Goldsmiths and small refiners melt scrap and casting grain at the bench, about five to ten times a week. Many do it with a hand torch, which is slow above a few hundred grams, overheats the metal and ties up both hands. They need a small electric gold melting furnace, sold with its crucible and a tool to handle it. The user sets a temperature, waits, takes out the full crucible and pours.

It stands on a fireproof bench indoors, at 10 to 30 °C, under an extraction hood. There is no cooling water. The extractor shares the furnace's 10 A socket. Hands must be kept off the hot body in normal use from the front and sides. If the temperature control fails, the heat must go off by itself. A repairer with hand tools must be able to replace the heating parts that wear out.

This is a low-priced tool, and cost matters a great deal. The maker is a small sheet-metal appliance shop that buys its electrical units and fired ceramics. There is no budget for deep-drawing tools or plastics moulds, and assembly is by hand.

| Item | Target or limit |
|---|---|
| Volume | 2,000 a year |
| Charge | up to 3 kg of gold |
| Temperature held | at least 1,100 °C |
| Cold start to 3 kg liquid | 60 minutes at most |
| Supply | 220 V, 50 Hz, 8 A at most |
| Size, closed, without cord | 200 wide, 250 deep, 400 mm high at most |
| Mass without crucible | 8 kg at most |
| Opening by hand | 10 N or less; stays open unaided |
| Knock on any part that stands open | 30 N at its edge, base held, no lasting bend |
| Temperature controller | the dealers' stock unit, 48 × 48 mm front, IEC 61554 cutout 45 to 45.6 mm square |

# The design

## What 3 kg of gold asks for

Liquid gold weighs about 17.3 g/cm³, so 3 kg fills 173 cm³. A bore of 44 mm, 140 deep, holds 213 cm³. Loose scrap packs worse and has to be topped up as it sinks. Full, the crucible weighs about 3.4 kg, so I take 35 N on its seat.

The heat needed is roughly 0.6 MJ for the gold, 0.7 for the crucible, 1.2 for the heater and its tube and 0.4 for the insulation. That is 2.9 MJ. With about 1.2 kW left after losses it takes 40 minutes. The 8 A limit allows 1,760 W, so about 1,500 W suits both limits.

## Getting heat in, and a full crucible out

| Choice | Taken | Rejected, and why |
|---|---|---|
| Heating | resistance wire round a ceramic tube | induction: a coil losing a quarter of 1,700 W must shed over 400 W, without water |
| Loading | from the top | front door: a full crucible 155 mm tall would be drawn out sideways |
| Crucible seat | hung by a flange at the mouth | standing on the hearth: its top would lie 17 mm below the mouth, with 2.5 mm round it for the tongs |
| Insulation | ceramic fibre | insulating firebrick: 2.3 litres at 0.8 kg/l adds over 1 kg and stores about 1.1 MJ where fibre stores 0.4, 10 minutes more heating |
| Lid | hinged behind | loose lid: the user needs a place for it while holding tongs |

The crucible's 88 mm flange lies on a fibre collar with an 80 mm mouth. Its tong groove stands above the collar. A crucible with a flange under about 85 mm does not fit.

## A coil that must fit the height

The chamber is an alumina tube, 63 mm inside with a 5 mm wall. It is open at both ends and stands in a 3 mm groove in the floor board. A thread on its outside keeps 70 turns of 1 mm FeCrAl wire 2 mm apart. The wire is 70 × 232.5 mm = 16.3 m long: 1.45 × 16.3 / 0.785 = 30 ohms, or 7.3 A cold and about 1,540 W hot.

The surface load is 1,540 W / 512 cm² = 3.0 W/cm², which is high. Wire of 1.2 mm would run cooler. Even at the 8 A limit it needs 21.4 m, or 92 turns. At a pitch of 2.2 that winding is 202 mm long, and the furnace would be about 410 mm high. The life is shorter for it, so I make the heater replaceable; the point stays open below.

The ends of the coil are welded to 2.5 mm rods of the same alloy. These give 1/6.25 of the wire's heat per metre, about 16 W/m at 7.3 A, on their way to a porcelain terminal block.

## Keeping the heat off hands and instruments

Two 15 mm fibre blankets surround the cemented coil. With 0.2 W/mK and a 900 K drop, the side loses 2π × 0.2 × 0.148 × 900 / ln(71/41) = 305 W. One blanket would lose about 540 W. A third would take the furnace past 200 mm wide.

A slotted guard stands 12 mm outside the can on steatite spacers, with air rising between them. Below the chamber come 50 mm of fibre board, a raised plate and a 9 mm air gap on five steatite pillars. The base draws air in through its bottom cover and lets it out through the sides and rear.

## A lid that seats itself and stays open

The lid weighs about 6 N and lifts with 6 × 83 / 161 = 3 N, so it needs no spring. The hand would have to lift it by the hot band, so it needs a heat-insulated handle in front, whose longer lever goes into the knock sum. It turns on a 4 mm pin, which can rise 1.5 mm in slots so that the plug settles flat on the collar. At 116° the tail of the hinge leaf meets the post. The lid's weight is then behind the pin and holds it there. The plug's recess is 18 mm deep, for a crucible that stands 16 mm above the collar. A 10 mm hole vents fumes.

## Bought units and the heat circuit

The controller, two double-pole rocker switches, lamp, fuse, 25 A solid state relay, over-temperature cut-out, terminal block and thermocouple are bought. The thermocouple stands under the crucible and has two junctions. One feeds the controller. The other feeds the cut-out, which opens the heater line at 1,250 °C and stays open until the heat switch is turned off. The relay gives off about 9 W, which goes to a finned sink outside the rear wall.

## How the pieces are made

| Pieces | Material | Process and what it asks |
|---|---|---|
| Housing, cover, guard, lid band | steel DC01 | punched flat, folded or rolled, powder coated; holes clear of bends |
| Raised plate | galvanised steel DX51D | laser cut, underside left bright |
| Can; its floor | S235; DC01 | laser cut; can rolled and seam welded; stove paint after welding |
| Hinge post, leaf | S355 | cut and folded |
| Lid bracket | stainless 304 | laser cut and folded |
| Top ring, lid cup | stainless 304 | spun, since there are no drawing tools; rounded corners, side holes drilled after |
| Floor board, collar, lid plug | ceramic fibre board | milled; thick sections |
| Blankets, gasket | the same fibre as felt | cut and wrapped |
| Chamber | alumina | slip cast and fired; even wall, rim ground to length |
| Cement jacket | castable refractory | poured round the coil |
| Spacers, pillars, lead sleeves | steatite | pressed and fired; no undercuts or threads |
| Coil, leads | FeCrAl | wound; bent |
| Heat sink | aluminium 6063-T6 | sawn extrusion, tapped |
| Crucible | graphite | turned, spout milled |
| Tongs | stainless spring steel 301 | bent from 6 mm rod |

## Building it from the base up

1. Fit nuts and earth stud to the housing, then pillars, raised plate and the welded can.
2. Wind the coil, weld on the leads, cement it, stand it on the floor board and wrap it.
3. Lower this into the can with the leads straight. Push the sleeves up from below and bend the leads' feet.
4. Add gasket, collar and top ring.
5. Fit and wire the electrical units, then close the base with its cover and feet.
6. Add the guard, then the finished lid and its pin.
7. Dry the lining at 200 °C and test.

## Checked against the brief

| Target | Verdict |
|---|---|
| 2,000 a year | Suits these processes; not costed, which must be done before release, with the changes below |
| 3 kg of gold | Met: 173 of 213 cm³ |
| Full crucible held, lifted and poured | To be tested hot: the collar bears 35 N on 1,056 mm², or 0.03 MPa, and may settle; the tongs' grip in the groove needs a trial |
| 1,100 °C held | To be tested; designed for 1,150 °C |
| 60 minutes | To be tested; estimate 40 to 45 |
| 8 A | Met: 7.3 A cold, or 7.7 A with wire 5% low in resistance, which leaves the extractor 2.3 A |
| 200 × 250 × 400 mm | Met: 173 × 214 × 349 over screw heads, controller keys and cord gland; at most 200 wide with the second skin; the handle may reach 250 − 214 = 36 mm past the keys, and the lugs must keep within the same limits |
| 8 kg | To be weighed: metalwork 3.6, heater and chamber 1.1, fibre 0.6, the rest 0.9, about 6.2 kg, or up to 7.2 with the second skin; handle, lugs, second sheath and any thicker bracket, shield or larger heat sink must fit in the last 0.8 |
| Lid force; stays open | Met: 3 N of 10 N; rests at 116° |
| 30 N on the open lid | To be tested: without the handle at most 30 × 164 = 4.9 N·m, or 130 MPa across the bracket's screw holes, and about 6% more for each 10 mm that the handle stands out; 304 yields at about 210 MPa cold but near 130 at 200 °C, so the bracket must be thicker unless it proves cool; the leaf's web is more heavily loaded and has to be worked out against S355's 355 MPa, and the post's welds to the can need a trial |
| Controller cutout | Met: 45.4 mm, less 0.2 for the coat, is 45.2, within 45 to 45.6 |
| Hands off the hot body, front and sides | Partly missed: guard and lid band shield the can and the lid's side, but the 13.5 mm gap between them leaves the top ring within a fingertip's reach, and the 22 mm between base and guard does so for the can's foot; the second skin asked for below needs a slotted rim just under the lid band, reaching in over the guard until no opening is wider than the guard's own 4 mm slots, and must close the gap down to the base likewise |
| Heat off after a control fault | Partly missed, the rest to be tested; both junctions share one sheath, so one break can mislead both: the cut-out needs its own thermocouple in a second sheath, with its place still to be worked out |
| Heater replaceable | The base is freed from the bench; cover, second skin, guard, top ring and collar come off, two clamps are freed, the terminal block is unscrewed and drawn off the leads, and their feet are straightened; to be tried |

The weak spots are these:

- The coil should last about 150 hours, some 200 melts, or 20 to 40 weeks at five to ten a week. This must be tested, and the buyer has yet to say whether it is enough.
- The guard may reach 130 °C. It keeps hands off the can but still burns, so it needs a warning and a second slotted skin outside it, for which (200 − 173) / 2 = 13.5 mm a side is free; this adds under 1 kg, and its heat must be measured. It is open for 60° behind, round the hinge.
- Air in the base may reach 50 to 55 °C, which leaves panel instruments little or no margin. The base needs more vent area, or a shield under the raised plate, to keep it below their rated limit. It must be measured on the first sample, as must the relay, whose heat sink is small and must grow if the relay runs too hot.
- Unheld, the loaded furnace tips at about 12 N on the open lid's rim, and at about 7 N with the crucible out. Lugs under its feet must fix it to the bench, tested with the brief's 30 N. Neither these nor the other changes asked for above are in the model that follows yet, and all of them hold up its release.
- The open lid needs about 460 mm of height and reaches 105 mm behind the base, without its handle.

design.py (build123d, millimetres) builds the pieces and their assembly, and ends with product, the parts list, where each made piece names the folder of its shop programs. Part 1 of 2:

FILE: design.py
"""Benchtop gold melting furnace: 3 kg, 220 V, 1500 W, 1150 C. Angles round the body run from the front toward +x."""
from math import cos, hypot, radians, sin

from build123d import *


# Base
T = 1  # housing, cover, can and guard; bent at a radius of one thickness
BASE_W, BASE_D, BASE_H = 170, 180, 64
FOOT_D, FOOT_H, FOOT_WEB = 20, 8, 3
FOOT_X, FOOT_Y = 69, 78
LEDGE = 24  # return flanges that take the cover
CORNER_GAP = 0.2  # as folded, before the weld fills it
COVER_W, COVER_D, COVER_EARTH = 166, 177, (-20, 48)
VENT_L, VENT_W, VENT_PITCH, VENTS, VENT_Z = 13, 3, 17, 8, 45
INLET_PITCH, INLETS = (20, 24), (5, 6)  # air inlets in the cover
OUTLET_PITCH, OUTLETS, OUTLET_Z = 20, 7, 65  # in the rear wall, they let the warm air out from under the top
METER_X, METER_Z, METER_CUT = -42, 40, 45.4  # IEC 61554 cutout for a 48 x 48 front; all panel holes leave 0.2 for the coat
LAMP_X, LAMP_HOLE = -3, 8.4
HEAT_X, POWER_X, SWITCH_Z, SWITCH_CUT = 20, 51, 43, (22.2, 30.2)
GLAND_X, GLAND_HOLE, FUSE_X, FUSE_HOLE, EARTH_X, REAR_Z = -66, 16.4, -38, 12.4, -16, 36  # rear wall
FUSE_NOTCH = 2.2  # keeps the holder from turning with its cap
CUTOUT_Y, CUTOUT_Z, CUTOUT_SCREWS = 38, 25, 40  # low on the left wall, in the incoming air
SINK_X, SINK_W, SINK_H, SINK_L, SINK_BASE = 25, 70, 16, 50, 4  # outside the rear wall
FIN, FIN_PITCH, RIB, RELAY_PITCH = 2, 7, 8, 47.6
M3_CLEAR, M4_CLEAR, M3_CLINCH, M4_CLINCH, STUD_HOLE = 3.4, 4.5, 4.2, 5.4, 4
ST29_PILOT, ST29_CLEAR, ST35_PILOT, ST35_CLEAR = 2.2, 3.2, 2.7, 4
BASE_TOP = FOOT_H + BASE_H
CEILING = BASE_TOP - T
FEET = [(x * FOOT_X, y * FOOT_Y) for x in (-1, 1) for y in (-1, 1)]
RELAY_SCREWS = (-RELAY_PITCH / 2, RELAY_PITCH / 2)
SINK_FINS = sorted([(k * FIN_PITCH, FIN) for k in range(-2, 3)] + [(x, RIB) for x in RELAY_SCREWS] + [(s * (SINK_W - FIN) / 2, FIN) for s in (-1, 1)])
REAR_HOLES = [(GLAND_X, GLAND_HOLE), (FUSE_X, FUSE_HOLE), (EARTH_X, STUD_HOLE)] + [(SINK_X + x, M4_CLEAR) for x in RELAY_SCREWS]
CUTOUT_HOLES = [CUTOUT_Y + s * CUTOUT_SCREWS / 2 for s in (-1, 1)]

# Raised plate and can
AXIS_Y = 10
PLATE_W, PLATE_D, PLATE_T, PLATE_GAP = 154, 160, 1.5, 9
PILLAR_D, PILLAR_BORE, PILLAR_PITCH, CAN_EARTH = 10, 5, (72, 100), (-15, 55)  # a fifth pillar takes the can's earth screw
CAN_R, CAN_H, CAN_SEAM = 72, 219, 165
FLOOR_R, FLOOR_T = 70.8, 2
CAN_Z = BASE_TOP + PLATE_GAP + PLATE_T

# Lining and heater
LINING_R, BOARD_T, POCKET_D, POCKET_H = 70.5, 50, 12, 10
SEAT_H, SEAT_PLAY = 3, 0.25  # a groove that centres the chamber on the floor board
BORE_R, BORE_DEPTH, CHAMBER_WALL = 31.5, 172, 5  # the depth, taken from the mouth
RIDGE_H, RIDGE_ROOT, RIDGE_CREST = 0.8, 1.2, 0.5  # a thread on the chamber that keeps the turns apart
PROBE_D, PROBE_L, PROBE_SCREWS, PROBE_HOLE, PROBE_LAND = 6, 80, 28, 6.2, 10
WIRE, TURNS, PITCH, TAIL_BEND, COIL_START = 1, 70, 2, 3, 6  # 16.3 m of FeCrAl: 30.2 ohms cold, 1540 W hot
LEAD_D, LEAD_BEND, LEAD_LAP, LEAD_PITCH = 2.5, 4, 9, 15  # cold ends: rods that give a sixth of the wire's heat a metre
JACKET_R, BLANKET_SEAM, BLANKET_BUTT = 41, 5, 1
BLANKET_T = 15  # two layers fill the can without being forced
GASKET_T = 4  # felt of 5, drawn and cut as the collar squeezes it
SLEEVE_D, SLEEVE_L, SLEEVE_HEAD, SLEEVE_HEAD_H, SLEEVE_BORE, SLEEVE_NOSE = 8, 22, 13, 6, 3.2, 1
PASSAGE = 9  # for thermocouple and sleeves, from the base up through the floor board
BLOCK_Y, BLOCK_D, TUNNEL_DROP = -23, 22, 9  # terminal block
COLLAR_R, MOUTH_R, COLLAR_H, COLLAR_FLANGE, THROAT = 58, 40, 20, 17, 3
SPUN_T, SPUN_CORNER = 1, 2  # top ring and lid cup
RING_PLAY, RING_H, RING_ANGLES, RING_SCREW_DROP = 0.3, 12, (-120, 0, 120), 7
CHAMBER_R, CHAMBER_H = BORE_R + CHAMBER_WALL, BORE_DEPTH - COLLAR_H - GASKET_T + SEAT_H
SEAT_R, HEARTH_R, BLANKET_H = CHAMBER_R + SEAT_PLAY, BORE_R - SEAT_PLAY, CHAMBER_H - SEAT_H
COIL_R = CHAMBER_R + WIRE / 2
BOARD_Z = CAN_Z + FLOOR_T
CHAMBER_Z = BOARD_Z + BOARD_T - SEAT_H
COLLAR_Z = CHAMBER_Z + CHAMBER_H + GASKET_T
MOUTH_Z = COLLAR_Z + COLLAR_H
RING_TOP = COLLAR_Z + COLLAR_FLANGE + SPUN_T
RING_R, RING_OPENING = CAN_R + RING_PLAY + SPUN_T, 2 * COLLAR_R + 1
RING_HOLES = [(a, RING_H - RING_SCREW_DROP, ST29_CLEAR) for a in RING_ANGLES]
COIL_END, LAP_OFFSET = COIL_START + TURNS * PITCH, (WIRE + LEAD_D) / 2
LEADS = [(COIL_R + LAP_OFFSET, -TAIL_BEND), (COIL_R + LAP_OFFSET + LEAD_PITCH, TAIL_BEND)]
SHORT_LEAD, LONG_LEAD = (*LEADS[0], COIL_START - TAIL_BEND), (*LEADS[1], COIL_END - TAIL_BEND)  # their upper ends
BLOCK_X, LEAD_Z, LEAD_END = LEADS[0][0] + LEAD_PITCH / 2, CEILING - TUNNEL_DROP - CHAMBER_Z, BLOCK_Y + 1
SEAM_TURN = -86  # brings the inner blanket's seam over the long lead
PILLARS = [(x * PILLAR_PITCH[0] / 2, y * PILLAR_PITCH[1] / 2) for x in (-1, 1) for y in (-1, 1)] + [CAN_EARTH]
PROBE_NUTS = [(0, s * PROBE_SCREWS / 2) for s in (-1, 1)]
TOP_NUTS = [(BLOCK_X, BLOCK_Y), *PROBE_NUTS]

# Guard
SPACER_L, SPACER_FOOT, SPACER_TIP, SPACER_BORE = 12, 15, 12, 4.2
SLOT_L, SLOT_W, SLOT_PITCH = 15, 4, 18
GUARD_Z, GUARD_H, GUARD_ARC, GUARD_ROWS, GUARD_COLUMNS, GUARD_STEP = 94, 200, 300, 10, 14, 20
GUARD_R = hypot(CAN_R + SPACER_L, SPACER_TIP / 2)  # inside: it bears on the spacers' rims
GUARD_LEVELS = [GUARD_H / 2 + (k - (GUARD_ROWS - 1) / 2) * SLOT_PITCH for k in range(GUARD_ROWS)]
GUARD_ANGLES = [(k - (GUARD_COLUMNS - 1) / 2) * GUARD_STEP for k in range(GUARD_COLUMNS)]
GUARD_SLOTS = [(a, z) for a in GUARD_ANGLES for z in GUARD_LEVELS]
GUARD_SCREWS = [(0, GUARD_LEVELS[-1])] + [(a, GUARD_LEVELS[k]) for a in (-143, 143) for k in (0, -1)]

# Lid
CUP_R, CUP_H, PLUG_PROUD, PLUG_PLAY, PLUG_PILOT = 61, 38, 1, 0.3, 4
RECESS_R, RECESS_FLOOR_R, RECESS_DEPTH, RECESS_FILLET, FUME_HOLE = 52, 45, 18, 5, 10
BAND_T, BAND_H, BAND_ARC, BAND_LEVELS = 1.5, 36, 312, (9, 27)
BAND_R = hypot(CUP_R + SPACER_L, SPACER_TIP / 2)
BAND_SLOTS = [(a, z) for a in range(-132, 133, 24) for z in BAND_LEVELS]
BAND_SCREWS = [(0, BAND_H / 2)] + [(a, z) for a in (-148, 148) for z in BAND_LEVELS]
CUP_HOLES = [(a, z, ST35_PILOT) for a, z in BAND_SCREWS]
PLUG_R, PLUG_H = CUP_R - SPUN_T - PLUG_PLAY, CUP_H - SPUN_T + PLUG_PROUD
CUP_Z = MOUTH_Z + PLUG_PROUD

# Hinge
LID_OPEN, HINGE_Y, HINGE_Z, HINGE_T = 116, 86, 312, 2
PIN_D, PIN_GRIP, PIN_HOLE, PIN_FLOAT, EAR = 4, 47, 4.3, 1.5, 6  # the pin can rise in the post, so the lid finds its seat
LEAF_W, LEAF_L, LEAF_DROP, LEAF_SCREW, LEAF_SCREW_PITCH = 41, 14, 4.5, 8.5, 22
POST_W, POST_H, POST_WEB_DROP = 46, 160, 7.5
PAD_W, PAD_L, PAD_H, PAD_CORNER, PAD_Z = 20, 126, 2, 4, 73  # embossed; it stands the post off the can
POST_EARTH = (11, 125)  # stud in the right flange
BRACKET_W, BRACKET_T, BRACKET_LAP, BRACKET_TOE = 32, 3, 48, 3  # lap on the cup
POST_Y, POST_Z = CAN_R + PAD_H, HINGE_Z - POST_H
POST_DEPTH = HINGE_Y - POST_Y + EAR
STOP_L = (HINGE_Y - POST_Y - HINGE_T - LEAF_DROP * sin(radians(LID_OPEN))) / -cos(radians(LID_OPEN))  # the leaf's tail meets the post's web
BRACKET_Z = HINGE_Z - LEAF_DROP + HINGE_T
BRACKET_RISE = CUP_Z + CUP_H - BRACKET_Z

CAN_HOLES = [(a, RING_TOP - RING_SCREW_DROP - CAN_Z, ST29_PILOT) for a in RING_ANGLES] + [(a, GUARD_Z + z - CAN_Z, ST35_PILOT) for a, z in GUARD_SCREWS]

POT_R, POT_H, POT_BORE_R, POT_DEPTH, POT_LIP, POT_CHAMFER = 29, 155, 22, 140, 4, 2  # 213 cm3
HEAD_R, HEAD_H, GROOVE_R, GROOVE_W, GROOVE_DROP = 36, 16, 31, 7, 5
FLANGE_R, NECK_R, SPOUT_R, SPOUT_DEPTH = 44, 38.5, 6, 3  # the mouth takes no crucible whose flange is under 85 across
SHOULDER = (NECK_R - POT_R) * (COLLAR_H - THROAT) / (MOUTH_R - BORE_R)  # at the slope of the collar's flare
TONG_D, TONG_LOOP, TONG_LEG, TONG_SPLAY, TONG_KNEE, JAW_ARC = 6, 20, 260, 2, 15, 90  # sprung open to pass the groove's root
JAW_R = GROOVE_R + TONG_D / 2

# Bought units
METER_FRONT, METER_BEZEL, METER_BODY, METER_DEPTH, WINDOW, WINDOW_UP = 48, 8, 44.8, 80, (40, 26), 7
ROCKER_PIVOT, ROCKER_TILT, BLADE_END = -3, 12, -29
RELAY_H, RELAY_EAR, PROBE_HEAD, BLOCK_H, BLOCK_WEB, BLOCK_SCREW_Y, TUNNEL_D = 26, 3, 10, 16, 10, 6, 3.5
PROBE_POSTS, CUTOUT_H, CUTOUT_BLADES, CUTOUT_PITCH = (18, 12), 18, 5, 10
WASHER_T, LUG_T, LUG_L, M4_NUT_H = 0.5, 0.8, 14, 3.2

LOW = (Align.CENTER, Align.CENTER, Align.MIN)
HIGH = (Align.CENTER, Align.CENTER, Align.MAX)


def radial(angle, r, z):
    """A place on a round wall, its z pointing outward."""
    return Rot(0, 0, angle) * Pos(0, -r, z) * Rot(90, 0, 0)


def front(x, z):
    return Pos(x, -BASE_D / 2, z) * Rot(90, 0, 0)


def rear(x, z):
    return Pos(x, BASE_D / 2, z) * Rot(-90, 0, 0)


def left(y, z):
    return Pos(-BASE_W / 2, y, z) * Rot(90, -90, 0)


def ceiling(x, y):
    return Pos(x, AXIS_Y + y, CEILING) * Rot(180, 0, 0)


def turned(*outline):
    """The solid that an outline of (r, z) points sweeps round z."""
    with BuildPart() as body:
        with BuildSketch(Plane.XZ):
            Polygon(*outline, align=None)
        revolve(axis=Axis.Z)
    return body.part


def rolled(r, t, h, arc, slots=(), holes=()):
    """A rolled strip of inside radius r, open toward +y, with slots (angle, z) and holes (angle, z, d)."""
    with BuildPart() as slot:
        with BuildSketch():
            SlotOverall(SLOT_L, SLOT_W)
        extrude(amount=2 * t, both=True)
    with BuildPart() as strip:
        with BuildSketch(Plane.XZ.rotated((0, 0, -90 - arc / 2))):
            with Locations((r, 0)):
                Rectangle(t, h, align=Align.MIN)
        revolve(axis=Axis.Z, revolution_arc=arc)
        if slots:
            with Locations(*[radial(a, r, z) for a, z in slots]):
                add(slot.part, mode=Mode.SUBTRACT)
        for a, z, d in holes:
            with Locations(radial(a, r, z)):
                Cylinder(d / 2, 4 * t, mode=Mode.SUBTRACT)
    return strip.part


def spun(r, h, opening, holes):
    """A cap of outside radius r, its rim on z = 0, with holes (angle, z, d) in its wall."""
    with BuildPart() as cap:
        Cylinder(r, h, align=LOW)
        fillet(cap.edges().sort_by(Axis.Z)[-1], SPUN_CORNER + SPUN_T)
        offset(amount=-SPUN_T, openings=cap.faces().sort_by(Axis.Z)[0])
        Hole(opening / 2)
        for a, z, d in holes:
            with Locations(radial(a, r, z)):
                Cylinder(d / 2, 4 * SPUN_T, mode=Mode.SUBTRACT)
    return cap.part


def folded(plane, width, t, *path):
    """A strip bent at a radius of t along its middle line, width wide about the plane."""
    with BuildPart() as strip:
        with BuildSketch(plane):
            with BuildLine():
                FilletPolyline(*path, radius=1.5 * t)
            trace(line_width=t)
        extrude(amount=width / 2, both=True)
    return strip.part


def lead(x, y, top):
    """A rod from the coil's tail down into the base, where its foot is bent into the terminal block."""
    with BuildPart() as rod:
        with BuildLine():
            FilletPolyline((x, y, top), (x, y, LEAD_Z), (x, LEAD_END, LEAD_Z), radius=LEAD_BEND)
        with BuildSketch(Pos(x, y, top)):
            Circle(LEAD_D / 2)
        sweep()
    return rod.part


def service_holes(pillar_hole):
    """Screws, thermocouple and lead sleeves pass can floor, raised plate and housing alike."""
    with BuildSketch() as holes:
        with Locations((0, 0), *LEADS):
            Circle(PASSAGE / 2)
        with Locations(*PILLARS):
            Circle(pillar_hole / 2)
    return holes.sketch


def make_housing():
    """Its four corners are TIG welded, so that the front and rear walls hang on the sides."""
    x, y, top, low = (BASE_W - T) / 2, (BASE_D - T) / 2, BASE_H - T / 2, 1.5 * T
    ledge, wall = BASE_W / 2 - LEDGE, BASE_H - 2 * T
    with BuildPart() as housing:
        add(folded(Plane.XZ, BASE_D - 4 * T, T, (-ledge, low), (-x, low), (-x, top), (x, top), (x, low), (ledge, low)))
        add(folded(Plane.YZ, BASE_W - 4 * T, T, (-y, 0), (-y, top), (y, top), (y, 0)))
        for s in (-1, 1):  # below the bends the walls run on to close the corners
            add(folded(Plane.XZ, BASE_D - 2 * (T + CORNER_GAP), T, (s * ledge, low), (s * x, low), (s * x, wall)))
            with Locations((0, s * y, 0)):
                Box(BASE_W, T, wall, align=LOW)
        with BuildSketch(Plane.YZ):
            with Locations((0, VENT_Z - FOOT_H)), GridLocations(VENT_PITCH, 0, VENTS, 1):
                SlotOverall(VENT_L, VENT_W, rotation=90)
        extrude(amount=BASE_W, both=True, mode=Mode.SUBTRACT)
        with BuildSketch(front(0, -FOOT_H)):
            with Locations((METER_X, METER_Z)):
                Rectangle(METER_CUT, METER_CUT)
            with Locations((HEAT_X, SWITCH_Z), (POWER_X, SWITCH_Z)):
                Rectangle(*SWITCH_CUT)
            with Locations((LAMP_X, SWITCH_Z)):
                Circle(LAMP_HOLE / 2)
        extrude(amount=-T, mode=Mode.SUBTRACT)
        for at, d in REAR_HOLES:
            with Locations(rear(at, REAR_Z - FOOT_H)):
                Hole(d / 2, T)
        with BuildSketch(rear(0, -FOOT_H)):
            with Locations((FUSE_X, FUSE_HOLE / 2 - REAR_Z)):
                Rectangle(FUSE_NOTCH, FUSE_NOTCH)
            with Locations((0, -OUTLET_Z)), GridLocations(OUTLET_PITCH, 0, OUTLETS, 1):
                SlotOverall(VENT_L, VENT_W)
        extrude(amount=-T, mode=Mode.SUBTRACT)
        with Locations(*[left(at, CUTOUT_Z - FOOT_H) for at in CUTOUT_HOLES]):
            Hole(M3_CLEAR / 2, T)
        with BuildSketch(Pos(0, AXIS_Y, BASE_H)):
            add(service_holes(M4_CLEAR))
            with Locations(*TOP_NUTS):
                Circle(M3_CLINCH / 2)
        extrude(amount=-T, mode=Mode.SUBTRACT)
        with Locations(*[(a, b, 2 * T) for a, b in FEET]):
            Hole(M4_CLINCH / 2, T)
    return housing.part


def make_cover():
    with BuildPart() as cover:
        with BuildSketch():
            Rectangle(COVER_W, COVER_D)
            with Locations(*FEET):
                Circle(M4_CLEAR / 2, mode=Mode.SUBTRACT)
            with Locations(COVER_EARTH):
                Circle(STUD_HOLE / 2, mode=Mode.SUBTRACT)
            with GridLocations(*INLET_PITCH, *INLETS):
                SlotOverall(VENT_L, VENT_W, mode=Mode.SUBTRACT)
        extrude(amount=T)
    return cover.part


def make_pillar():
    with BuildPart() as pillar:
        Cylinder(PILLAR_D / 2, PLATE_GAP, align=LOW)
        Hole(PILLAR_BORE / 2)
    return pillar.part


def make_plate():
    with BuildPart() as plate:
        with BuildSketch():
            RectangleRounded(PLATE_W, PLATE_D, PLATE_T)
            add(service_holes(M4_CLEAR), mode=Mode.SUBTRACT)
        extrude(amount=PLATE_T)
    return plate.part


def make_can_floor():
    with BuildPart() as floor:
        with BuildSketch():
            Circle(FLOOR_R)
            add(service_holes(M4_CLINCH), mode=Mode.SUBTRACT)
        extrude(amount=FLOOR_T)
    return floor.part


def make_can():
    return rolled(CAN_R - T, T, CAN_H, 360, holes=CAN_HOLES)


def make_floor_board():
    """Its middle is the hearth, which closes round the thermocouple against draught and spills."""
    with BuildPart() as board:
        Cylinder(LINING_R, BOARD_T, align=LOW)
        with Locations(Rot(180, 0, 0)):
            CounterBoreHole(PROBE_HOLE / 2, PASSAGE / 2, BOARD_T - PROBE_LAND)
        with Locations(*LEADS):
            Hole(PASSAGE / 2)
        with Locations(*PILLARS):
            Hole(POCKET_D / 2, POCKET_H)  # room for the nuts
        with BuildSketch(Plane.XY.offset(BOARD_T)):
            Circle(SEAT_R)
            Circle(HEARTH_R, mode=Mode.SUBTRACT)
        extrude(amount=-SEAT_H, mode=Mode.SUBTRACT)
    return board.part


def make_sleeve():
    """Goes up over its lead from inside the base, through all three sheets; the lead's bend keeps it in."""
    bore, shank, head = SLEEVE_BORE / 2, SLEEVE_D / 2, SLEEVE_HEAD / 2
    return turned((bore, -SLEEVE_HEAD_H), (head, -SLEEVE_HEAD_H), (head, 0), (shank, 0), (shank, SLEEVE_L - 2 * SLEEVE_NOSE), (shank - SLEEVE_NOSE, SLEEVE_L), (bore, SLEEVE_L))


def make_chamber():
    """Refractory alumina, which still insulates at 1200 C. A tube, open at both ends, so that it grows freely as it heats."""
    with BuildPart() as ridge:
        with BuildSketch(Plane.XZ):
            with Locations((CHAMBER_R, 0)):
                Polygon((-RIDGE_H, -RIDGE_ROOT / 2), (0, -RIDGE_ROOT / 2), (RIDGE_H, -RIDGE_CREST / 2), (RIDGE_H, RIDGE_CREST / 2), (0, RIDGE_ROOT / 2), (-RIDGE_H, RIDGE_ROOT / 2), align=None)
        sweep(path=Edge.make_helix(PITCH, PITCH, CHAMBER_R), is_frenet=True)
    with BuildPart() as chamber:
        Cylinder(CHAMBER_R, CHAMBER_H, align=LOW)
        Hole(BORE_R)
        with Locations(*[(0, 0, COIL_START + (k + 0.5) * PITCH) for k in range(TURNS)]):
            add(ridge.part)
    return chamber.part


def make_coil():
    """Each tail lies along its lead for the length of the weld; the upper one gives as the long lead grows."""
    with BuildLine() as path:
        turns = Helix(PITCH, TURNS * PITCH, COIL_R, center=(0, 0, COIL_START))
        foot = TangentArc(turns @ 0, turns @ 0 + (0, -TAIL_BEND, -TAIL_BEND), tangent=-(turns % 0))
        tail = Line(foot @ 1, foot @ 1 - (0, 0, LEAD_LAP))
        out = TangentArc(turns @ 1, turns @ 1 + (TAIL_BEND, TAIL_BEND, 0), tangent=turns % 1)
        corner = Vector(COIL_R + LEAD_PITCH, TAIL_BEND, COIL_END)
        FilletPolyline(out @ 1, corner, corner - (0, 0, TAIL_BEND + LEAD_LAP), radius=TAIL_BEND)
    with BuildPart() as coil:
        with BuildSketch(Pos(tail @ 1)):
            Circle(WIRE / 2)
        sweep(path=path.wire())
    return coil.part


def make_short_lead():
    return lead(*SHORT_LEAD)


def make_long_lead():
    return lead(*LONG_LEAD)


def make_jacket():
    """Alumina cement over the winding; what runs in between wire and thread is left out."""
    low, high, coil = COIL_START - WIRE, COIL_END + PITCH, CHAMBER_R + WIRE
    with BuildPart() as jacket:
        add(turned((CHAMBER_R, SEAT_H), (JACKET_R, SEAT_H), (JACKET_R, CHAMBER_H), (CHAMBER_R, CHAMBER_H), (CHAMBER_R, high), (coil, high), (coil, low), (CHAMBER_R, low)))
        with Locations((COIL_R, -TAIL_BEND / 2, SEAT_H), (COIL_R, TAIL_BEND / 2, COIL_END)):
            Box(2 * (JACKET_R - CHAMBER_R), 2 * TAIL_BEND, 2 * (TAIL_BEND + WIRE), mode=Mode.SUBTRACT)  # the tails come out here
    return jacket.part


def make_inner_blanket():
    return rolled(JACKET_R, BLANKET_T, BLANKET_H, 360 - BLANKET_SEAM)


def make_outer_blanket():
    return rolled(JACKET_R + BLANKET_T, BLANKET_T, BLANKET_H, 360 - BLANKET_BUTT)


def make_gasket():
    return turned((BORE_R, 0), (LINING_R, 0), (LINING_R, GASKET_T), (BORE_R, GASKET_T))


def make_collar():
    return turned((BORE_R, 0), (LINING_R, 0), (LINING_R, COLLAR_FLANGE), (COLLAR_R, COLLAR_FLANGE), (COLLAR_R, COLLAR_H), (MOUTH_R, COLLAR_H), (BORE_R, THROAT))


def make_top_ring():
    return spun(RING_R, RING_H, RING_OPENING, RING_HOLES)


def make_spacer():
    with BuildPart() as spacer:
        Cone(SPACER_FOOT / 2, SPACER_TIP / 2, SPACER_L, align=LOW)
        Hole(SPACER_BORE / 2)
    return spacer.part


def make_guard():
    return rolled(GUARD_R, T, GUARD_H, GUARD_ARC, GUARD_SLOTS, [(a, z, ST35_CLEAR) for a, z in GUARD_SCREWS])


def make_band():
    return rolled(BAND_R, BAND_T, BAND_H, BAND_ARC, BAND_SLOTS, [(a, z, ST35_CLEAR) for a, z in BAND_SCREWS])


def make_cup():
    return spun(CUP_R, CUP_H, FUME_HOLE, CUP_HOLES)


def make_lid_plug():
    with BuildPart() as plug:
        Cylinder(PLUG_R, PLUG_H, align=LOW)
        chamfer(plug.edges().sort_by(Axis.Z)[-1], SPUN_CORNER)
        Cone(RECESS_R, RECESS_FLOOR_R, RECESS_DEPTH, align=LOW, mode=Mode.SUBTRACT)
        fillet(plug.edges().filter_by(GeomType.CIRCLE).sort_by(SortBy.RADIUS)[0], RECESS_FILLET)
        Hole(FUME_HOLE / 2)
        with Locations(*[radial(a, PLUG_R, z + PLUG_PROUD) for a, z in BAND_SCREWS]):
            Hole(ST35_PILOT / 2, PLUG_PILOT)  # room for the points of the band's screws
    return plug.part


def make_post():
    """A channel up the back of the can; its web faces the can on y = 0."""
    t, x = HINGE_T, (POST_W - HINGE_T) / 2
    with BuildPart() as post:
        height = POST_H - POST_WEB_DROP
        add(folded(Plane.XY.offset(height / 2), height, t, (-x, POST_DEPTH), (-x, t / 2), (x, t / 2), (x, POST_DEPTH)))
        with Locations(*[(s * x, POST_DEPTH / 2 + t, height) for s in (-1, 1)]):
            Box(t, POST_DEPTH - 2 * t, POST_WEB_DROP + PIN_FLOAT + EAR, align=LOW)
        with BuildSketch(Plane.YZ):
            with Locations((HINGE_Y - POST_Y, POST_H + PIN_FLOAT / 2)):
                SlotCenterToCenter(PIN_FLOAT, PIN_HOLE, rotation=90)
        extrude(amount=POST_W, both=True, mode=Mode.SUBTRACT)
        with Locations(Pos(POST_W / 2, *POST_EARTH) * Rot(0, 90, 0)):
            Hole(STUD_HOLE / 2, t)
        for face, mode in ((PAD_H, Mode.ADD), (PAD_H - t, Mode.SUBTRACT)):
            with BuildSketch(radial(0, face, PAD_Z)):
                RectangleRounded(PAD_W, PAD_L, PAD_CORNER)
            extrude(amount=-PAD_H, taper=-45, mode=mode)
    return post.part


def make_leaf():
    """A channel that turns about the x axis inside the post; its tail is the lid's stop."""
    t, x, web = HINGE_T, (LEAF_W - HINGE_T) / 2, HINGE_T / 2 - LEAF_DROP
    with BuildPart() as leaf:
        add(folded(Plane.XZ.offset((LEAF_L - STOP_L) / 2), LEAF_L + STOP_L, t, (-x, EAR), (-x, web), (x, web), (x, EAR)))
        with Locations(Rot(0, 90, 0)):
            Hole(PIN_HOLE / 2, LEAF_W)
        with Locations((0, -LEAF_SCREW, web)), GridLocations(LEAF_SCREW_PITCH, 0, 2, 1):
            Hole(M3_CLEAR / 2, t)
    return leaf.part


def make_bracket():
    """Its foot lies on the leaf, its upright and lap on the cup; the origin is on the lid's axis."""
    t, y = BRACKET_T, CUP_R + BRACKET_T / 2
    with BuildPart() as bracket:
        add(folded(Plane.YZ, BRACKET_W, t, (HINGE_Y - BRACKET_TOE, t / 2), (y, t / 2), (y, BRACKET_RISE + t / 2), (CUP_R - BRACKET_LAP, BRACKET_RISE + t / 2)))
        with Locations((0, HINGE_Y - LEAF_SCREW, t)), GridLocations(LEAF_SCREW_PITCH, 0, 2, 1):
            Hole(M3_CLEAR / 2, t)
    return bracket.part


def make_heat_sink():
    """Extruded along y; the fins end at z = 0, and the flat lies on the rear wall opposite the relay, with paste on bare steel."""
    with BuildPart() as sink:
        with BuildSketch(Plane.XZ):
            with Locations((0, SINK_H - SINK_BASE / 2)):
                Rectangle(SINK_W, SINK_BASE)
            for x, width in SINK_FINS:
                with Locations((x, SINK_H / 2)):
                    Rectangle(width, SINK_H)
        extrude(amount=SINK_L / 2, both=True)
        with GridLocations(RELAY_PITCH, 0, 2, 1):
            Hole(2)  # tapped M4
    return sink.part


def make_crucible():
    """Its flange lies flat on the collar, with the groove for the tongs above it; the cone below only centres it in the mouth."""
    groove, neck = POT_H - GROOVE_DROP, POT_H - HEAD_H
    with BuildPart() as pot:
        add(turned((0, 0), (POT_R - POT_CHAMFER, 0), (POT_R, POT_CHAMFER), (POT_R, neck - SHOULDER), (NECK_R, neck), (FLANGE_R, neck), (FLANGE_R, groove - GROOVE_W),
                   (GROOVE_R, groove - GROOVE_W), (GROOVE_R, groove), (HEAD_R, groove), (HEAD_R, POT_H), (POT_BORE_R + POT_LIP, POT_H),
                   (POT_BORE_R, POT_H - 2 * POT_LIP), (POT_BORE_R, POT_H - POT_DEPTH), (0, POT_H - POT_DEPTH)))
        with Locations(Pos(0, 0, POT_H + SPOUT_R - SPOUT_DEPTH) * Rot(0, 90, 0)):
            Cylinder(SPOUT_R, FLANGE_R, align=LOW, mode=Mode.SUBTRACT)  # spout
    return pot.part


def make_tongs():
    """One rod, from its loop along x to two jaws that the hand closes in the crucible's groove."""
    with BuildPart() as tongs:
        with BuildLine():
            loop = JernArc((0, 0), (0, 1), TONG_LOOP, TONG_SPLAY - 90)
            leg = PolarLine(loop @ 1, TONG_LEG, TONG_SPLAY)
            knee = JernArc(leg @ 1, leg % 1, TONG_KNEE, JAW_ARC / 2)
            JernArc(knee @ 1, knee % 1, JAW_R, -JAW_ARC)
        with BuildSketch(Plane.XZ):
            Circle(TONG_D / 2)
        sweep()
        mirror(about=Plane.XZ)
    return tongs.part


# Bought parts. Panel units have the panel's face at z = 0 and their body toward -z.
def make_screw(d, length, head, high, point=0):
    """Cross-recessed pan head; tapping screws have a point."""
    tip = (d / 10, -length) if point else (0.4 * d, -length)
    with BuildPart() as screw:
        add(turned((0, -length), tip, (d / 2, -length + (point or d / 8)), (d / 2, 0), (head / 2, 0), (head / 2, high), (0, high)))
        fillet(screw.edges().sort_by(Axis.Z)[-1], high / 2)
        with BuildSketch(Plane.XY.offset(high)):
            Rectangle(head / 2, d / 5)
            Rectangle(d / 5, head / 2)
        extrude(amount=-high / 2, mode=Mode.SUBTRACT)
    return screw.part


def make_nut(d, flats, high):
    with BuildPart() as nut:
        with BuildSketch():
            RegularPolygon(flats / 2, 6, major_radius=False)
            Circle(d / 2, mode=Mode.SUBTRACT)
        extrude(amount=high)
    return nut.part


def make_clinch_nut(d, shank, body):
    return turned((d / 2, -0.9), (shank / 2, -0.9), (shank / 2, 0), (body / 2, 0), (body / 2, d / 2), (d / 2, d / 2))


def make_stud(length):
    return turned((0, 0), (2, 0), (2, length - 0.5), (1.5, length), (0, length))


def make_washer(bore, outside):
    """A wave washer, pressed flat."""
    return turned((bore / 2, 0), (outside / 2, 0), (outside / 2, WASHER_T), (bore / 2, WASHER_T))


def make_lug(d):
    with BuildPart() as lug:
        with BuildSketch():
            Circle(d)
            Rectangle(3.6, LUG_L, align=(Align.CENTER, Align.MAX))
            Circle(d / 2 + 0.15, mode=Mode.SUBTRACT)
        extrude(amount=LUG_T)
        with Locations((0, 3 - LUG_L, 0)):
            Box(3.6, 6, 3.6, align=LOW)
    return lug.part


def make_foot():
    return turned((M4_CLEAR / 2, 0), (FOOT_D / 2, 0), (FOOT_D / 2 - 1, -FOOT_H), (4.5, -FOOT_H), (4.5, -FOOT_WEB), (M4_CLEAR / 2, -FOOT_WEB))


def make_hinge_pin():
    with BuildPart() as pin:
        Cylinder(PIN_D / 2, PIN_GRIP, align=HIGH)
        for end in (Pos(0, 0, 0), Pos(0, 0, -PIN_GRIP) * Rot(180, 0, 0)):
            with Locations(end):
                Cone(3.5, 1.4, 2.4, align=LOW)
    return pin.part


def make_gland():
    with BuildPart() as gland:
        add(turned((3.5, -8), (8, -8), (8, 0), (7.6, 0), (7.6, 5.5), (10.6, 5.5), (10.6, 19), (7.6, 25), (3.5, 25)))
        add(make_nut(12, 19, 3.5))
    return gland.part


def make_controller():
    with BuildPart() as meter:
        Box(METER_FRONT, METER_FRONT, METER_BEZEL, align=LOW)
        chamfer(meter.edges().group_by(Axis.Z)[-1], 1)
        Box(METER_BODY, METER_BODY, METER_DEPTH, align=HIGH)
        with Locations((0, WINDOW_UP, METER_BEZEL)):
            Box(*WINDOW, 1.5, align=HIGH, mode=Mode.SUBTRACT)
        with BuildSketch(Plane.XY.offset(METER_BEZEL)):
            with Locations((0, -15)), GridLocations(10, 0, 4, 1):
                RectangleRounded(7, 6, 1.5)  # keys
        extrude(amount=1)
        with Locations((0, 0, -METER_DEPTH)), GridLocations(28, 14, 2, 3):
            Cylinder(3, 3, align=HIGH)  # screw terminals
    return meter.part


def make_window():
    with BuildPart() as window:
        Box(*WINDOW, 1, align=LOW)
    return window.part


def make_meter_clamp():
    with BuildPart() as clamp:
        Box(METER_BODY + 6, METER_BODY + 6, 10, align=HIGH)
        Box(METER_BODY, METER_BODY, 10, align=HIGH, mode=Mode.SUBTRACT)
    return clamp.part


def make_switch():
    w, h = SWITCH_CUT[0] - 0.4, SWITCH_CUT[1] - 0.4
    with BuildPart() as switch:
        Box(w + 4, h + 3, 2, align=LOW)
        chamfer(switch.edges().group_by(Axis.Z)[-1], 0.8)
        Box(w, h, 20, align=HIGH)
        with Locations((0, 0, ROCKER_PIVOT)):
            Box(w - 2, h - 2, 6, align=LOW, mode=Mode.SUBTRACT)
        with BuildSketch(Plane.YZ):
            Polygon((-h / 2 - 0.7, -T), (-h / 2, -8), (-h / 2 + 0.5, -8), (-h / 2 + 0.5, -T), align=None)  # snap barbs
            mirror(about=Plane.YZ)
        extrude(amount=4, both=True)
        with Locations((0, 0, BLADE_END)), GridLocations(11, 14, 2, 2):
            Box(6.3, 0.8, 9, align=LOW)
    return switch.part


def make_rocker():
    heel = Vector(12.5, 0).rotate(Axis.Z, ROCKER_TILT)
    with BuildPart() as rocker:
        with BuildSketch(Plane.YZ):
            with BuildLine():
                Polyline((-11.5, 9.5), (-heel.X, heel.Y), (0, 0), heel, (11.5, 9.5))
                ThreePointArc((11.5, 9.5), (0, 7.5), (-11.5, 9.5))
            make_face()
        extrude(amount=9.6, both=True)
    return rocker.part


def with_tabs(part, z, pitch):
    """A round unit with two solder tabs that end at z."""
    with BuildPart() as unit:
        add(part)
        with Locations((0, 0, z)), GridLocations(pitch, 0, 2, 1):
            Box(0.8, 2.8, 7, align=LOW)
    return unit.part


def make_lamp():
    return with_tabs(turned((0, -18), (4, -18), (4, 0), (5.5, 0), (5.5, 2), (4, 2.5), (3, 4.5), (0, 5)), -24, 4)


def make_fuse_holder():
    with BuildPart() as holder:
        add(with_tabs(turned((0, -26), (5, -26), (5, -10), (6, -10), (6, 0), (7.5, 0), (7.5, 3), (6, 3), (6, 11), (0, 11)), -32, 6))
        with Locations((0, FUSE_HOLE / 2, 0)):
            Box(1.8, 1.8, 0.9, align=HIGH)  # key
    return holder.part


def make_relay():
    with BuildPart() as relay:
        Box(58, 45, RELAY_H - 3, align=LOW)
        with Locations((0, 0, RELAY_EAR)), GridLocations(RELAY_PITCH + 4, 0, 2, 1):
            Box(14, 11, RELAY_H, align=LOW, mode=Mode.SUBTRACT)
        with GridLocations(RELAY_PITCH, 0, 2, 1):
            Hole(M4_CLEAR / 2)
        with GridLocations(44, 28, 2, 2):
            Cylinder(4, RELAY_H, align=LOW)  # screw terminals
    return relay.part


def make_thermocouple():
    with BuildPart() as probe:
        add(turned((0, -PROBE_L), (PROBE_D / 2 - 1, -PROBE_L), (PROBE_D / 2, 1 - PROBE_L), (PROBE_D / 2, 0), (18, 0), (18, PROBE_HEAD), (0, PROBE_HEAD)))
        with Locations(*PROBE_NUTS):
            Hole(M3_CLEAR / 2)
        with GridLocations(*PROBE_POSTS, 2, 2):
            Cylinder(3, PROBE_HEAD + 5, align=LOW)  # a pair of terminals for each junction
    return probe.part


def make_block():
    """A tunnel and two screws a pole: one screw clamps the lead, the other the wire."""
    with BuildPart() as block:
        Box(LEAD_PITCH + 12, BLOCK_D, BLOCK_H, align=LOW)
        with Locations((0, 0, BLOCK_H)):
            CounterBoreHole(M3_CLEAR / 2, 3.75, BLOCK_H - BLOCK_WEB)
        with BuildSketch(Plane.XZ):
            with Locations((0, TUNNEL_DROP + (TUNNEL_D - LEAD_D) / 2)), GridLocations(LEAD_PITCH, 0, 2, 1):
                Circle(TUNNEL_D / 2)
        extrude(amount=BLOCK_D, both=True, mode=Mode.SUBTRACT)
        with Locations((0, 0, TUNNEL_DROP + LEAD_D / 2)), GridLocations(LEAD_PITCH, 2 * BLOCK_SCREW_Y, 2, 2):
            Cylinder(2.5, 8, align=LOW)  # clamp screws
    return block.part


def make_cutout():
    with BuildPart() as cutout:
        Box(CUTOUT_SCREWS + 16, 24, CUTOUT_H, align=LOW)
        with GridLocations(CUTOUT_PITCH, 0, CUTOUT_BLADES, 1):
            Box(0.8, 6.3, CUTOUT_H + 8, align=LOW)
        with GridLocations(CUTOUT_SCREWS, 0, 2, 1):
            Hole(1.5, 7)  # M3 inserts
    return cutout.part


def make_mains_plug():
    with BuildPart() as plug:
        add(turned((0, 0), (18, 0), (18, -18), (13, -24), (11, -42), (6, -48), (5, -60), (0, -60)))
        with GridLocations(19, 0, 2, 1):
            Cylinder(2.4, 19, align=LOW)
        with GridLocations(0, 35.5, 1, 2):
            Box(4, 1.5, 16, align=HIGH)  # earth contacts
    return plug.part


def at(place, x, y, z, way=(0, 0, -1)):
    """A terminal of a placed unit: its point, and the way its wire leaves."""
    point = (place * Pos(x, y, z)).position
    return point, (place * Pos(x, y, z) * Pos(way)).position - point


def wire(colour, d, start, end, *via, to="body"):
    stops = [("body", *stop) for stop in (start, *via)] + [(to, end[0], -Vector(end[1]))]
    return {"d": d, "finish": f"{colour} rubber", "through": [[on, [round(v, 2) for v in p], [round(v, 2) for v in w]] for on, p, w in stops]}


def copies(name, count, first=1):
    return [f"{name}-{k}" for k in range(first, first + count)]


def put(names, way, travel=150):
    return {"put": names if isinstance(names, list) else [names], "from": list(way), "travel": travel}


def earthing(k):
    """What goes on a stud, in order."""
    return [f"Earth lug-{k}", f"Wave washer M4-{len(PILLARS) + k}", f"Earth nut-{k}"]


def outward(angle):
    return sin(radians(angle)), -cos(radians(angle)), 0

if __name__ == "__main__":
    body = Pos(0, AXIS_Y, 0)
    hinge = body * Pos(0, HINGE_Y, HINGE_Z) * Rot(-LID_OPEN, 0, 0)
    lid = hinge * Pos(0, -HINGE_Y, -HINGE_Z)
    flip = Rot(180, 0, 0)
    meter, lamp = front(METER_X, METER_Z), front(LAMP_X, SWITCH_Z)
    heat, power = front(HEAT_X, SWITCH_Z), front(POWER_X, SWITCH_Z)
    gland, fuse, earth, sink = (rear(x, REAR_Z) for x in (GLAND_X, FUSE_X, EARTH_X, SINK_X))
    inside = Pos(0, 0, -T) * flip
    relay = sink * inside
    probe, block, cutout = ceiling(0, 0), ceiling(BLOCK_X, BLOCK_Y), left(CUTOUT_Y, CUTOUT_Z) * inside
    plug = Pos(-43, 265, 18.5) * Rot(0, 0, -62) * Rot(0, 90, 0)
    leaf_screws = [hinge * Pos(s * LEAF_SCREW_PITCH / 2, -LEAF_SCREW, -LEAF_DROP) for s in (-1, 1)]
    leaf_seats = [place * Pos(0, 0, HINGE_T + BRACKET_T + under) for place, under in zip(leaf_screws, (0, LUG_T))]
    can_seats = [ceiling(x, y) * Pos(0, 0, LUG_T * ((x, y) == CAN_EARTH)) for x, y in PILLARS]
    ceramic_seats = [block * Pos(0, 0, BLOCK_WEB), *(ceiling(x, y) * Pos(0, 0, PROBE_HEAD) for x, y in PROBE_NUTS)]
    cover_stud, post_stud = Pos(*COVER_EARTH, FOOT_H), body * Pos(0, POST_Y, POST_Z) * Pos(POST_W / 2, *POST_EARTH) * Rot(0, -90, 0)
    cord_lug, cover_lug, post_lug = earth * inside, cover_stud * Pos(0, 0, T), post_stud * Pos(0, 0, HINGE_T) * Rot(0, 0, 90)
    bond_lug = cord_lug * Pos(0, 0, LUG_T + WASHER_T + M4_NUT_H) * Rot(0, 0, 180)
    can_lug, lid_lug = ceiling(*CAN_EARTH) * Rot(0, 0, 90), leaf_seats[1] * Pos(0, 0, -LUG_T) * Rot(0, 0, -90)
    stud_lugs = [cord_lug, bond_lug, cover_lug, post_lug]
    spacer, switch, rocker, foot, lug = make_spacer(), make_switch(), make_rocker(), make_foot(), make_lug(4)
    clinch3, clinch4 = make_clinch_nut(3, M3_CLINCH, 6.3), make_clinch_nut(4, M4_CLINCH, 7.9)
    washer3, washer4 = make_washer(3.2, 7), make_washer(4.3, 9)
    m3x6, m3x10, m3x14 = (make_screw(3, n, 5.6, 2.4) for n in (6, 10, 14))
    m4x8, m4x12, m4x16, m4x20 = (make_screw(4, n, 8, 3.1) for n in (8, 12, 16, 20))
    st29x6, st35x19 = make_screw(2.9, 6.5, 5.5, 2.4, 2.3), make_screw(3.5, 19, 6.6, 2.9, 2.8)
    on_washer, on_lug = Pos(0, 0, WASHER_T), Pos(0, 0, LUG_T)
    assembly = Compound(children=[
        Pos(0, 0, FOOT_H) * make_housing(),  # Housing-1
        Pos(0, 0, FOOT_H) * make_cover(),  # Bottom cover-1
        *[Pos(x, y, FOOT_H + 2 * T) * clinch4 for x, y in FEET],  # Clinch nut M4
        *[body * Pos(x, y, BASE_TOP) * clinch3 for x, y in TOP_NUTS],  # Clinch nut M3
        *[Pos(x, y, FOOT_H) * foot for x, y in FEET],  # Foot
        *[Pos(x, y, FOOT_H - FOOT_WEB) * flip * m4x8 for x, y in FEET],  # Screw M4x8
        *[body * Pos(x, y, BASE_TOP) * make_pillar() for x, y in PILLARS],  # Pillar
        body * Pos(0, 0, CAN_Z - PLATE_T) * make_plate(),  # Raised plate-1
        body * Pos(0, 0, CAN_Z) * make_can(),  # Can-1
        body * Pos(0, 0, CAN_Z) * make_can_floor(),  # Can floor-1
        *[body * Pos(x, y, BOARD_Z) * clinch4 for x, y in PILLARS],  # Clinch nut M4
        *[seat * washer4 for seat in can_seats],  # Wave washer M4
        *[seat * on_washer * m4x16 for seat in can_seats[:-1]],  # Can screw
        can_seats[-1] * on_washer * m4x20,  # Earth screw-1
        *[body * Pos(x, y, CEILING) * make_sleeve() for x, y in LEADS],  # Lead sleeve
        body * Pos(0, 0, BOARD_Z) * make_floor_board(),  # Floor board-1
        body * Pos(0, 0, CHAMBER_Z) * make_chamber(),  # Chamber-1
        body * Pos(0, 0, CHAMBER_Z) * make_coil(),  # Heating coil-1
        body * Pos(0, 0, CHAMBER_Z) * make_short_lead(),  # Short lead-1
        body * Pos(0, 0, CHAMBER_Z) * make_long_lead(),  # Long lead-1
        body * Pos(0, 0, CHAMBER_Z) * make_jacket(),  # Cement jacket-1
        body * Pos(0, 0, CHAMBER_Z + SEAT_H) * Rot(0, 0, SEAM_TURN) * make_inner_blanket(),  # Inner blanket-1
        body * Pos(0, 0, CHAMBER_Z + SEAT_H) * Rot(0, 0, 90) * make_outer_blanket(),  # Outer blanket-1
        body * Pos(0, 0, COLLAR_Z - GASKET_T) * make_gasket(),  # Fibre gasket-1
        body * Pos(0, 0, COLLAR_Z) * make_collar(),  # Collar-1
        body * Pos(0, 0, RING_TOP - RING_H) * make_top_ring(),  # Top ring-1
        *[body * radial(a, RING_R, RING_TOP - RING_SCREW_DROP) * st29x6 for a in RING_ANGLES],  # Ring screw
        *[body * radial(a, CAN_R, GUARD_Z + z) * spacer for a, z in GUARD_SCREWS],  # Spacer
        body * Pos(0, 0, GUARD_Z) * make_guard(),  # Guard-1
        *[body * radial(a, GUARD_R + T, GUARD_Z + z) * st35x19 for a, z in GUARD_SCREWS],  # Guard screw
        body * Pos(0, POST_Y, POST_Z) * make_post(),  # Hinge post-1
        body * Pos(PIN_GRIP / 2, HINGE_Y, HINGE_Z) * Rot(0, 90, 0) * make_hinge_pin(),  # Hinge pin-1
        hinge * make_leaf(),  # Hinge leaf-1
        *[place * flip * m3x10 for place in leaf_screws],  # Leaf screw
        *[seat * washer3 for seat in leaf_seats],  # Wave washer M3
        *[seat * on_washer * make_nut(3, 5.5, 2.4) for seat in leaf_seats],  # Leaf nut
        lid * Pos(0, 0, BRACKET_Z) * make_bracket(),  # Lid bracket-1
        lid * Pos(0, 0, CUP_Z) * make_cup(),  # Lid cup-1
        lid * Pos(0, 0, MOUTH_Z) * make_lid_plug(),  # Lid plug-1
        *[lid * radial(a, CUP_R, CUP_Z + z) * spacer for a, z in BAND_SCREWS],  # Spacer
        lid * Pos(0, 0, CUP_Z) * make_band(),  # Lid band-1
        *[lid * radial(a, BAND_R + BAND_T, CUP_Z + z) * st35x19 for a, z in BAND_SCREWS],  # Band screw
        meter * make_controller(),  # Controller-1
        meter * Pos(0, WINDOW_UP, METER_BEZEL - 1.5) * make_window(),  # Controller display-1
        meter * Pos(0, 0, -T) * make_meter_clamp(),  # Controller clamp-1
        lamp * make_lamp(),  # Pilot lamp-1
        lamp * inside * make_nut(8, 13, 4),  # Lamp nut-1
        heat * switch,  # Heat switch-1
        heat * Pos(0, 0, ROCKER_PIVOT) * Rot(-ROCKER_TILT, 0, 0) * rocker,  # Red rocker-1
        power * switch,  # Power switch-1
        power * Pos(0, 0, ROCKER_PIVOT) * Rot(ROCKER_TILT, 0, 0) * rocker,  # Green rocker-1
        probe * make_thermocouple(),  # Thermocouple-1
        block * make_block(),  # Terminal block-1
        *[seat * washer3 for seat in ceramic_seats],  # Wave washer M3
        *[seat * on_washer * m3x14 for seat in ceramic_seats],  # Screw M3x14
        cutout * make_cutout(),  # Thermal cut-out-1
        *[left(y, CUTOUT_Z) * m3x6 for y in CUTOUT_HOLES],  # Screw M3x6
        sink * Pos(0, 0, SINK_H) * flip * make_heat_sink(),  # Heat sink-1
        relay * make_relay(),  # Relay-1
        *[relay * Pos(x, 0, RELAY_EAR) * m4x12 for x in RELAY_SCREWS],  # Screw M4x12
        gland * make_gland(),  # Cord gland-1
        gland * inside * make_nut(16, 22, 5),  # Gland nut-1
        fuse * make_fuse_holder(),  # Fuse holder-1
        fuse * inside * make_nut(12, 18, 6),  # Fuse holder nut-1
        earth * flip * make_stud(12),  # Earth stud-1
        *[place * make_stud(8) for place in (cover_stud, post_stud)],  # Bonding stud
        *[place * lug for place in (*stud_lugs, can_lug)],  # Earth lug
        *[place * on_lug * washer4 for place in stud_lugs],  # Wave washer M4
        *[place * on_lug * on_washer * make_nut(4, 7, M4_NUT_H) for place in stud_lugs],  # Earth nut
        lid_lug * make_lug(3),  # Lid lug-1
        plug * make_mains_plug(),  # Mains plug-1
        Pos(-65, 174, 0) * make_crucible(),  # Crucible-1
        Pos(-160, 25, TONG_D / 2) * Rot(0, 0, 90) * make_tongs(),  # Tongs-1
    ])

    UP, DOWN, FORE, AFT, LEFT, RIGHT = (0, 0, 1), (0, 0, -1), (0, -1, 0), (0, 1, 0), (-1, 0, 0), (1, 0, 0)
    lid_up = Vector(UP).rotate(Axis.X, -LID_OPEN)

    # Wiring, in silicone wire for 180 C. Each switch takes its poles in at the upper blades and gives them out at the lower; live is on the right.
    # The green (plus) and white (minus) pairs from the thermocouple are type K extension wire, KX, not copper.
    # The heater's live runs from the heat switch through cut-out and relay; switching the heat off resets the cut-out.
    # Housing, cover, can and lid have their own earth leads; plate, ring, guard and band are screwed to these on bare seats.
    EARTH = "#7fb800"
    cord_end = at(gland, 0, 0, -12)
    power_l, power_n, power_l_out, power_n_out = (at(power, x, y, BLADE_END) for y in (7, -7) for x in (5.5, -5.5))
    heat_l, heat_n, heat_l_out, heat_n_out = (at(heat, x, y, BLADE_END) for y in (7, -7) for x in (5.5, -5.5))
    meter_l, meter_n, drive_plus, drive_minus, sense_plus, sense_minus = (
        at(meter, x, y, -METER_DEPTH - 3) for x, y in ((14, -14), (-14, -14), (-14, 14), (-14, 0), (14, 14), (14, 0)))
    relay_out, relay_in, relay_plus, relay_minus = (at(relay, x, y, RELAY_H, UP) for x in (22, -22) for y in (-14, 14))
    block_l, block_n = (at(block, s * LEAD_PITCH / 2, BLOCK_D / 2, TUNNEL_DROP, AFT) for s in (-1, 1))
    limit_plus, limit_minus, limit_n, limit_in, limit_out = (at(cutout, k * CUTOUT_PITCH, 0, CUTOUT_H + 8, UP) for k in (2, 1, 0, -1, -2))
    control_plus, control_minus, watch_plus, watch_minus = (at(probe, x * PROBE_POSTS[0] / 2, y * PROBE_POSTS[1] / 2, PROBE_HEAD + 5, UP) for y in (1, -1) for x in (-1, 1))
    cord_e, bond_e, can_e, cover_e, post_e, lid_e = (at(place, 0, -LUG_L, 1.8, FORE) for place in (cord_lug, bond_lug, can_lug, cover_lug, post_lug, lid_lug))
    stow = BASE_TOP + 4  # the cord is stowed under the raised plate, and is untied and unwound before use
    tie = Pos(-92, -39, stow) * Rot(0, 0, 62) * Rot(90, 0, 0)
    wraps = [at(tie * Rot(0, 0, 90 * k), 0, 4.7, k - 4, LEFT) for k in range(9)]
    cables = [
        wire("black", 7, at(plug, 0, 0, -60), at(gland, 0, 0, -12, UP), ((-90, 338, 10), (-1, 0.2, -0.4)), ((-98, 290, 4), (0.4, -1, 0)), ((-22, 196, 4), (0.4, -1, 0)), ((-12, 114, stow - 4), (0.4, -1, 0.5)),
             ((16, 86, stow), (1, -0.6, 0)), ((56, 64, stow), (1, -1, 0)), ((77, 0, stow), FORE), ((68, -50, stow), (-0.6, -1, 0)), ((32, -74, stow), LEFT), ((0, -66, stow), (-1, 0.3, 0)),
             ((-45, -55, stow), (-1, 0.3, 0)), at(tie, 0, 0, 0), ((-124, -17, stow), (-1, 0.9, -0.1)), ((-150, 40, 56), (0, 1, -0.4)), ((-98, 136, 34), (1, 0.2, 0)), at(gland, 0, 0, 25)),
        wire("white", 2.4, wraps[0], (wraps[-1][0], -wraps[-1][1]), *wraps[1:-1]),  # twist tie
        wire("brown", 2.4, cord_end, at(fuse, -3, 0, -32), ((-56, 70, 44), (1, -1, 0)), ((-46, 50, 42), (1, -0.3, -0.5))),
        wire("blue", 2.4, cord_end, power_n, ((-52, 71, 26), (1, -0.5, -0.3)), ((4, 38, 18), (1, -1, 0)), ((40, -25, 38), (0.2, -1, 0.5))),
        wire(EARTH, 2.4, cord_end, cord_e, ((-58, 72, 22), (1, 0, -1)), ((-30, 82, 14), RIGHT)),
        wire(EARTH, 2.4, bond_e, can_e, ((-8, 83, 64), RIGHT), ((8, 74, 66), FORE)),
        wire(EARTH, 2.4, bond_e, cover_e, ((-16, 72, 56), (0, -1, -0.3)), ((-18, 50, 44), (0, -0.5, -1)), ((-36, 36, 18), (-0.3, -1, -0.5)), ((-28, 22, 13), RIGHT)),  # slack to lay the cover aside
        wire(EARTH, 2.4, post_e, lid_e, ((15, 112, 298), (0, 1, 0.5)), ((0, 122, 314), (-1, 0, 1)), to="lid"),  # copper braid in a glass sleeve, made to flex
        wire("brown", 2.4, at(fuse, 3, 0, -32), power_l, ((10, 30, 28), (1, -0.7, 0)), ((56, -25, 38), (0.2, -1, 0.5))),
        wire("brown", 2.4, power_l_out, heat_l, ((42, -42, 44), LEFT)),
        wire("blue", 2.4, power_n_out, heat_n, ((32, -47, 42), LEFT)),
        wire("brown", 1.8, power_l_out, meter_l, ((30, -10, 22), (-1, 1, 0)), ((-15, 6, 22), LEFT)),
        wire("blue", 1.8, power_n_out, meter_n, ((22, -10, 18), (-1, 1, 0)), ((-40, 8, 18), LEFT)),
        wire("brown", 2.4, heat_l_out, limit_in, ((8, 0, 30), (-0.6, 1, 0)), ((-30, 44, 27), (-1, 0.3, 0))),
        wire("blue", 1.6, heat_n_out, limit_n, ((2, -4, 26), (-0.5, 1, 0)), ((-30, 34, 24), (-1, 0.3, 0))),
        wire("brown", 2.4, limit_out, relay_in, ((-30, 54, 22), (1, -0.2, 0)), ((30, 46, 22), RIGHT)),
        wire("brown", 2.4, relay_out, block_l, ((32, 0, 44), (-0.2, -1, 0)), ((31, -30, 52), (0.3, -1, 1))),
        wire("blue", 2.4, block_n, heat_n_out, ((50, -36, 52), (-0.5, 0, -1)), ((28, -36, 32), (-1, -0.5, 0))),
        wire("red", 1.6, at(lamp, 2, 0, -24), block_l, ((8, -42, 54), (1, 0.5, 0.4)), ((30, -38, 61), RIGHT)),
        wire("blue", 1.6, at(lamp, -2, 0, -24), heat_n_out, ((4, -48, 38), RIGHT)),
        wire("red", 1.6, drive_plus, relay_plus, ((-28, 36, 52), (1, 0.5, 0))),
        wire("black", 1.6, drive_minus, relay_minus, ((-26, 28, 34), (1, 0.5, -0.2))),
        wire("green", 1.6, control_plus, sense_plus, ((-19, 5, 48), LEFT)),
        wire("white", 1.6, control_minus, sense_minus, ((-12, 6, 40), LEFT)),
        wire("green", 1.6, watch_plus, limit_plus, ((-32, 17, 36), (-1, 0, -0.6))),
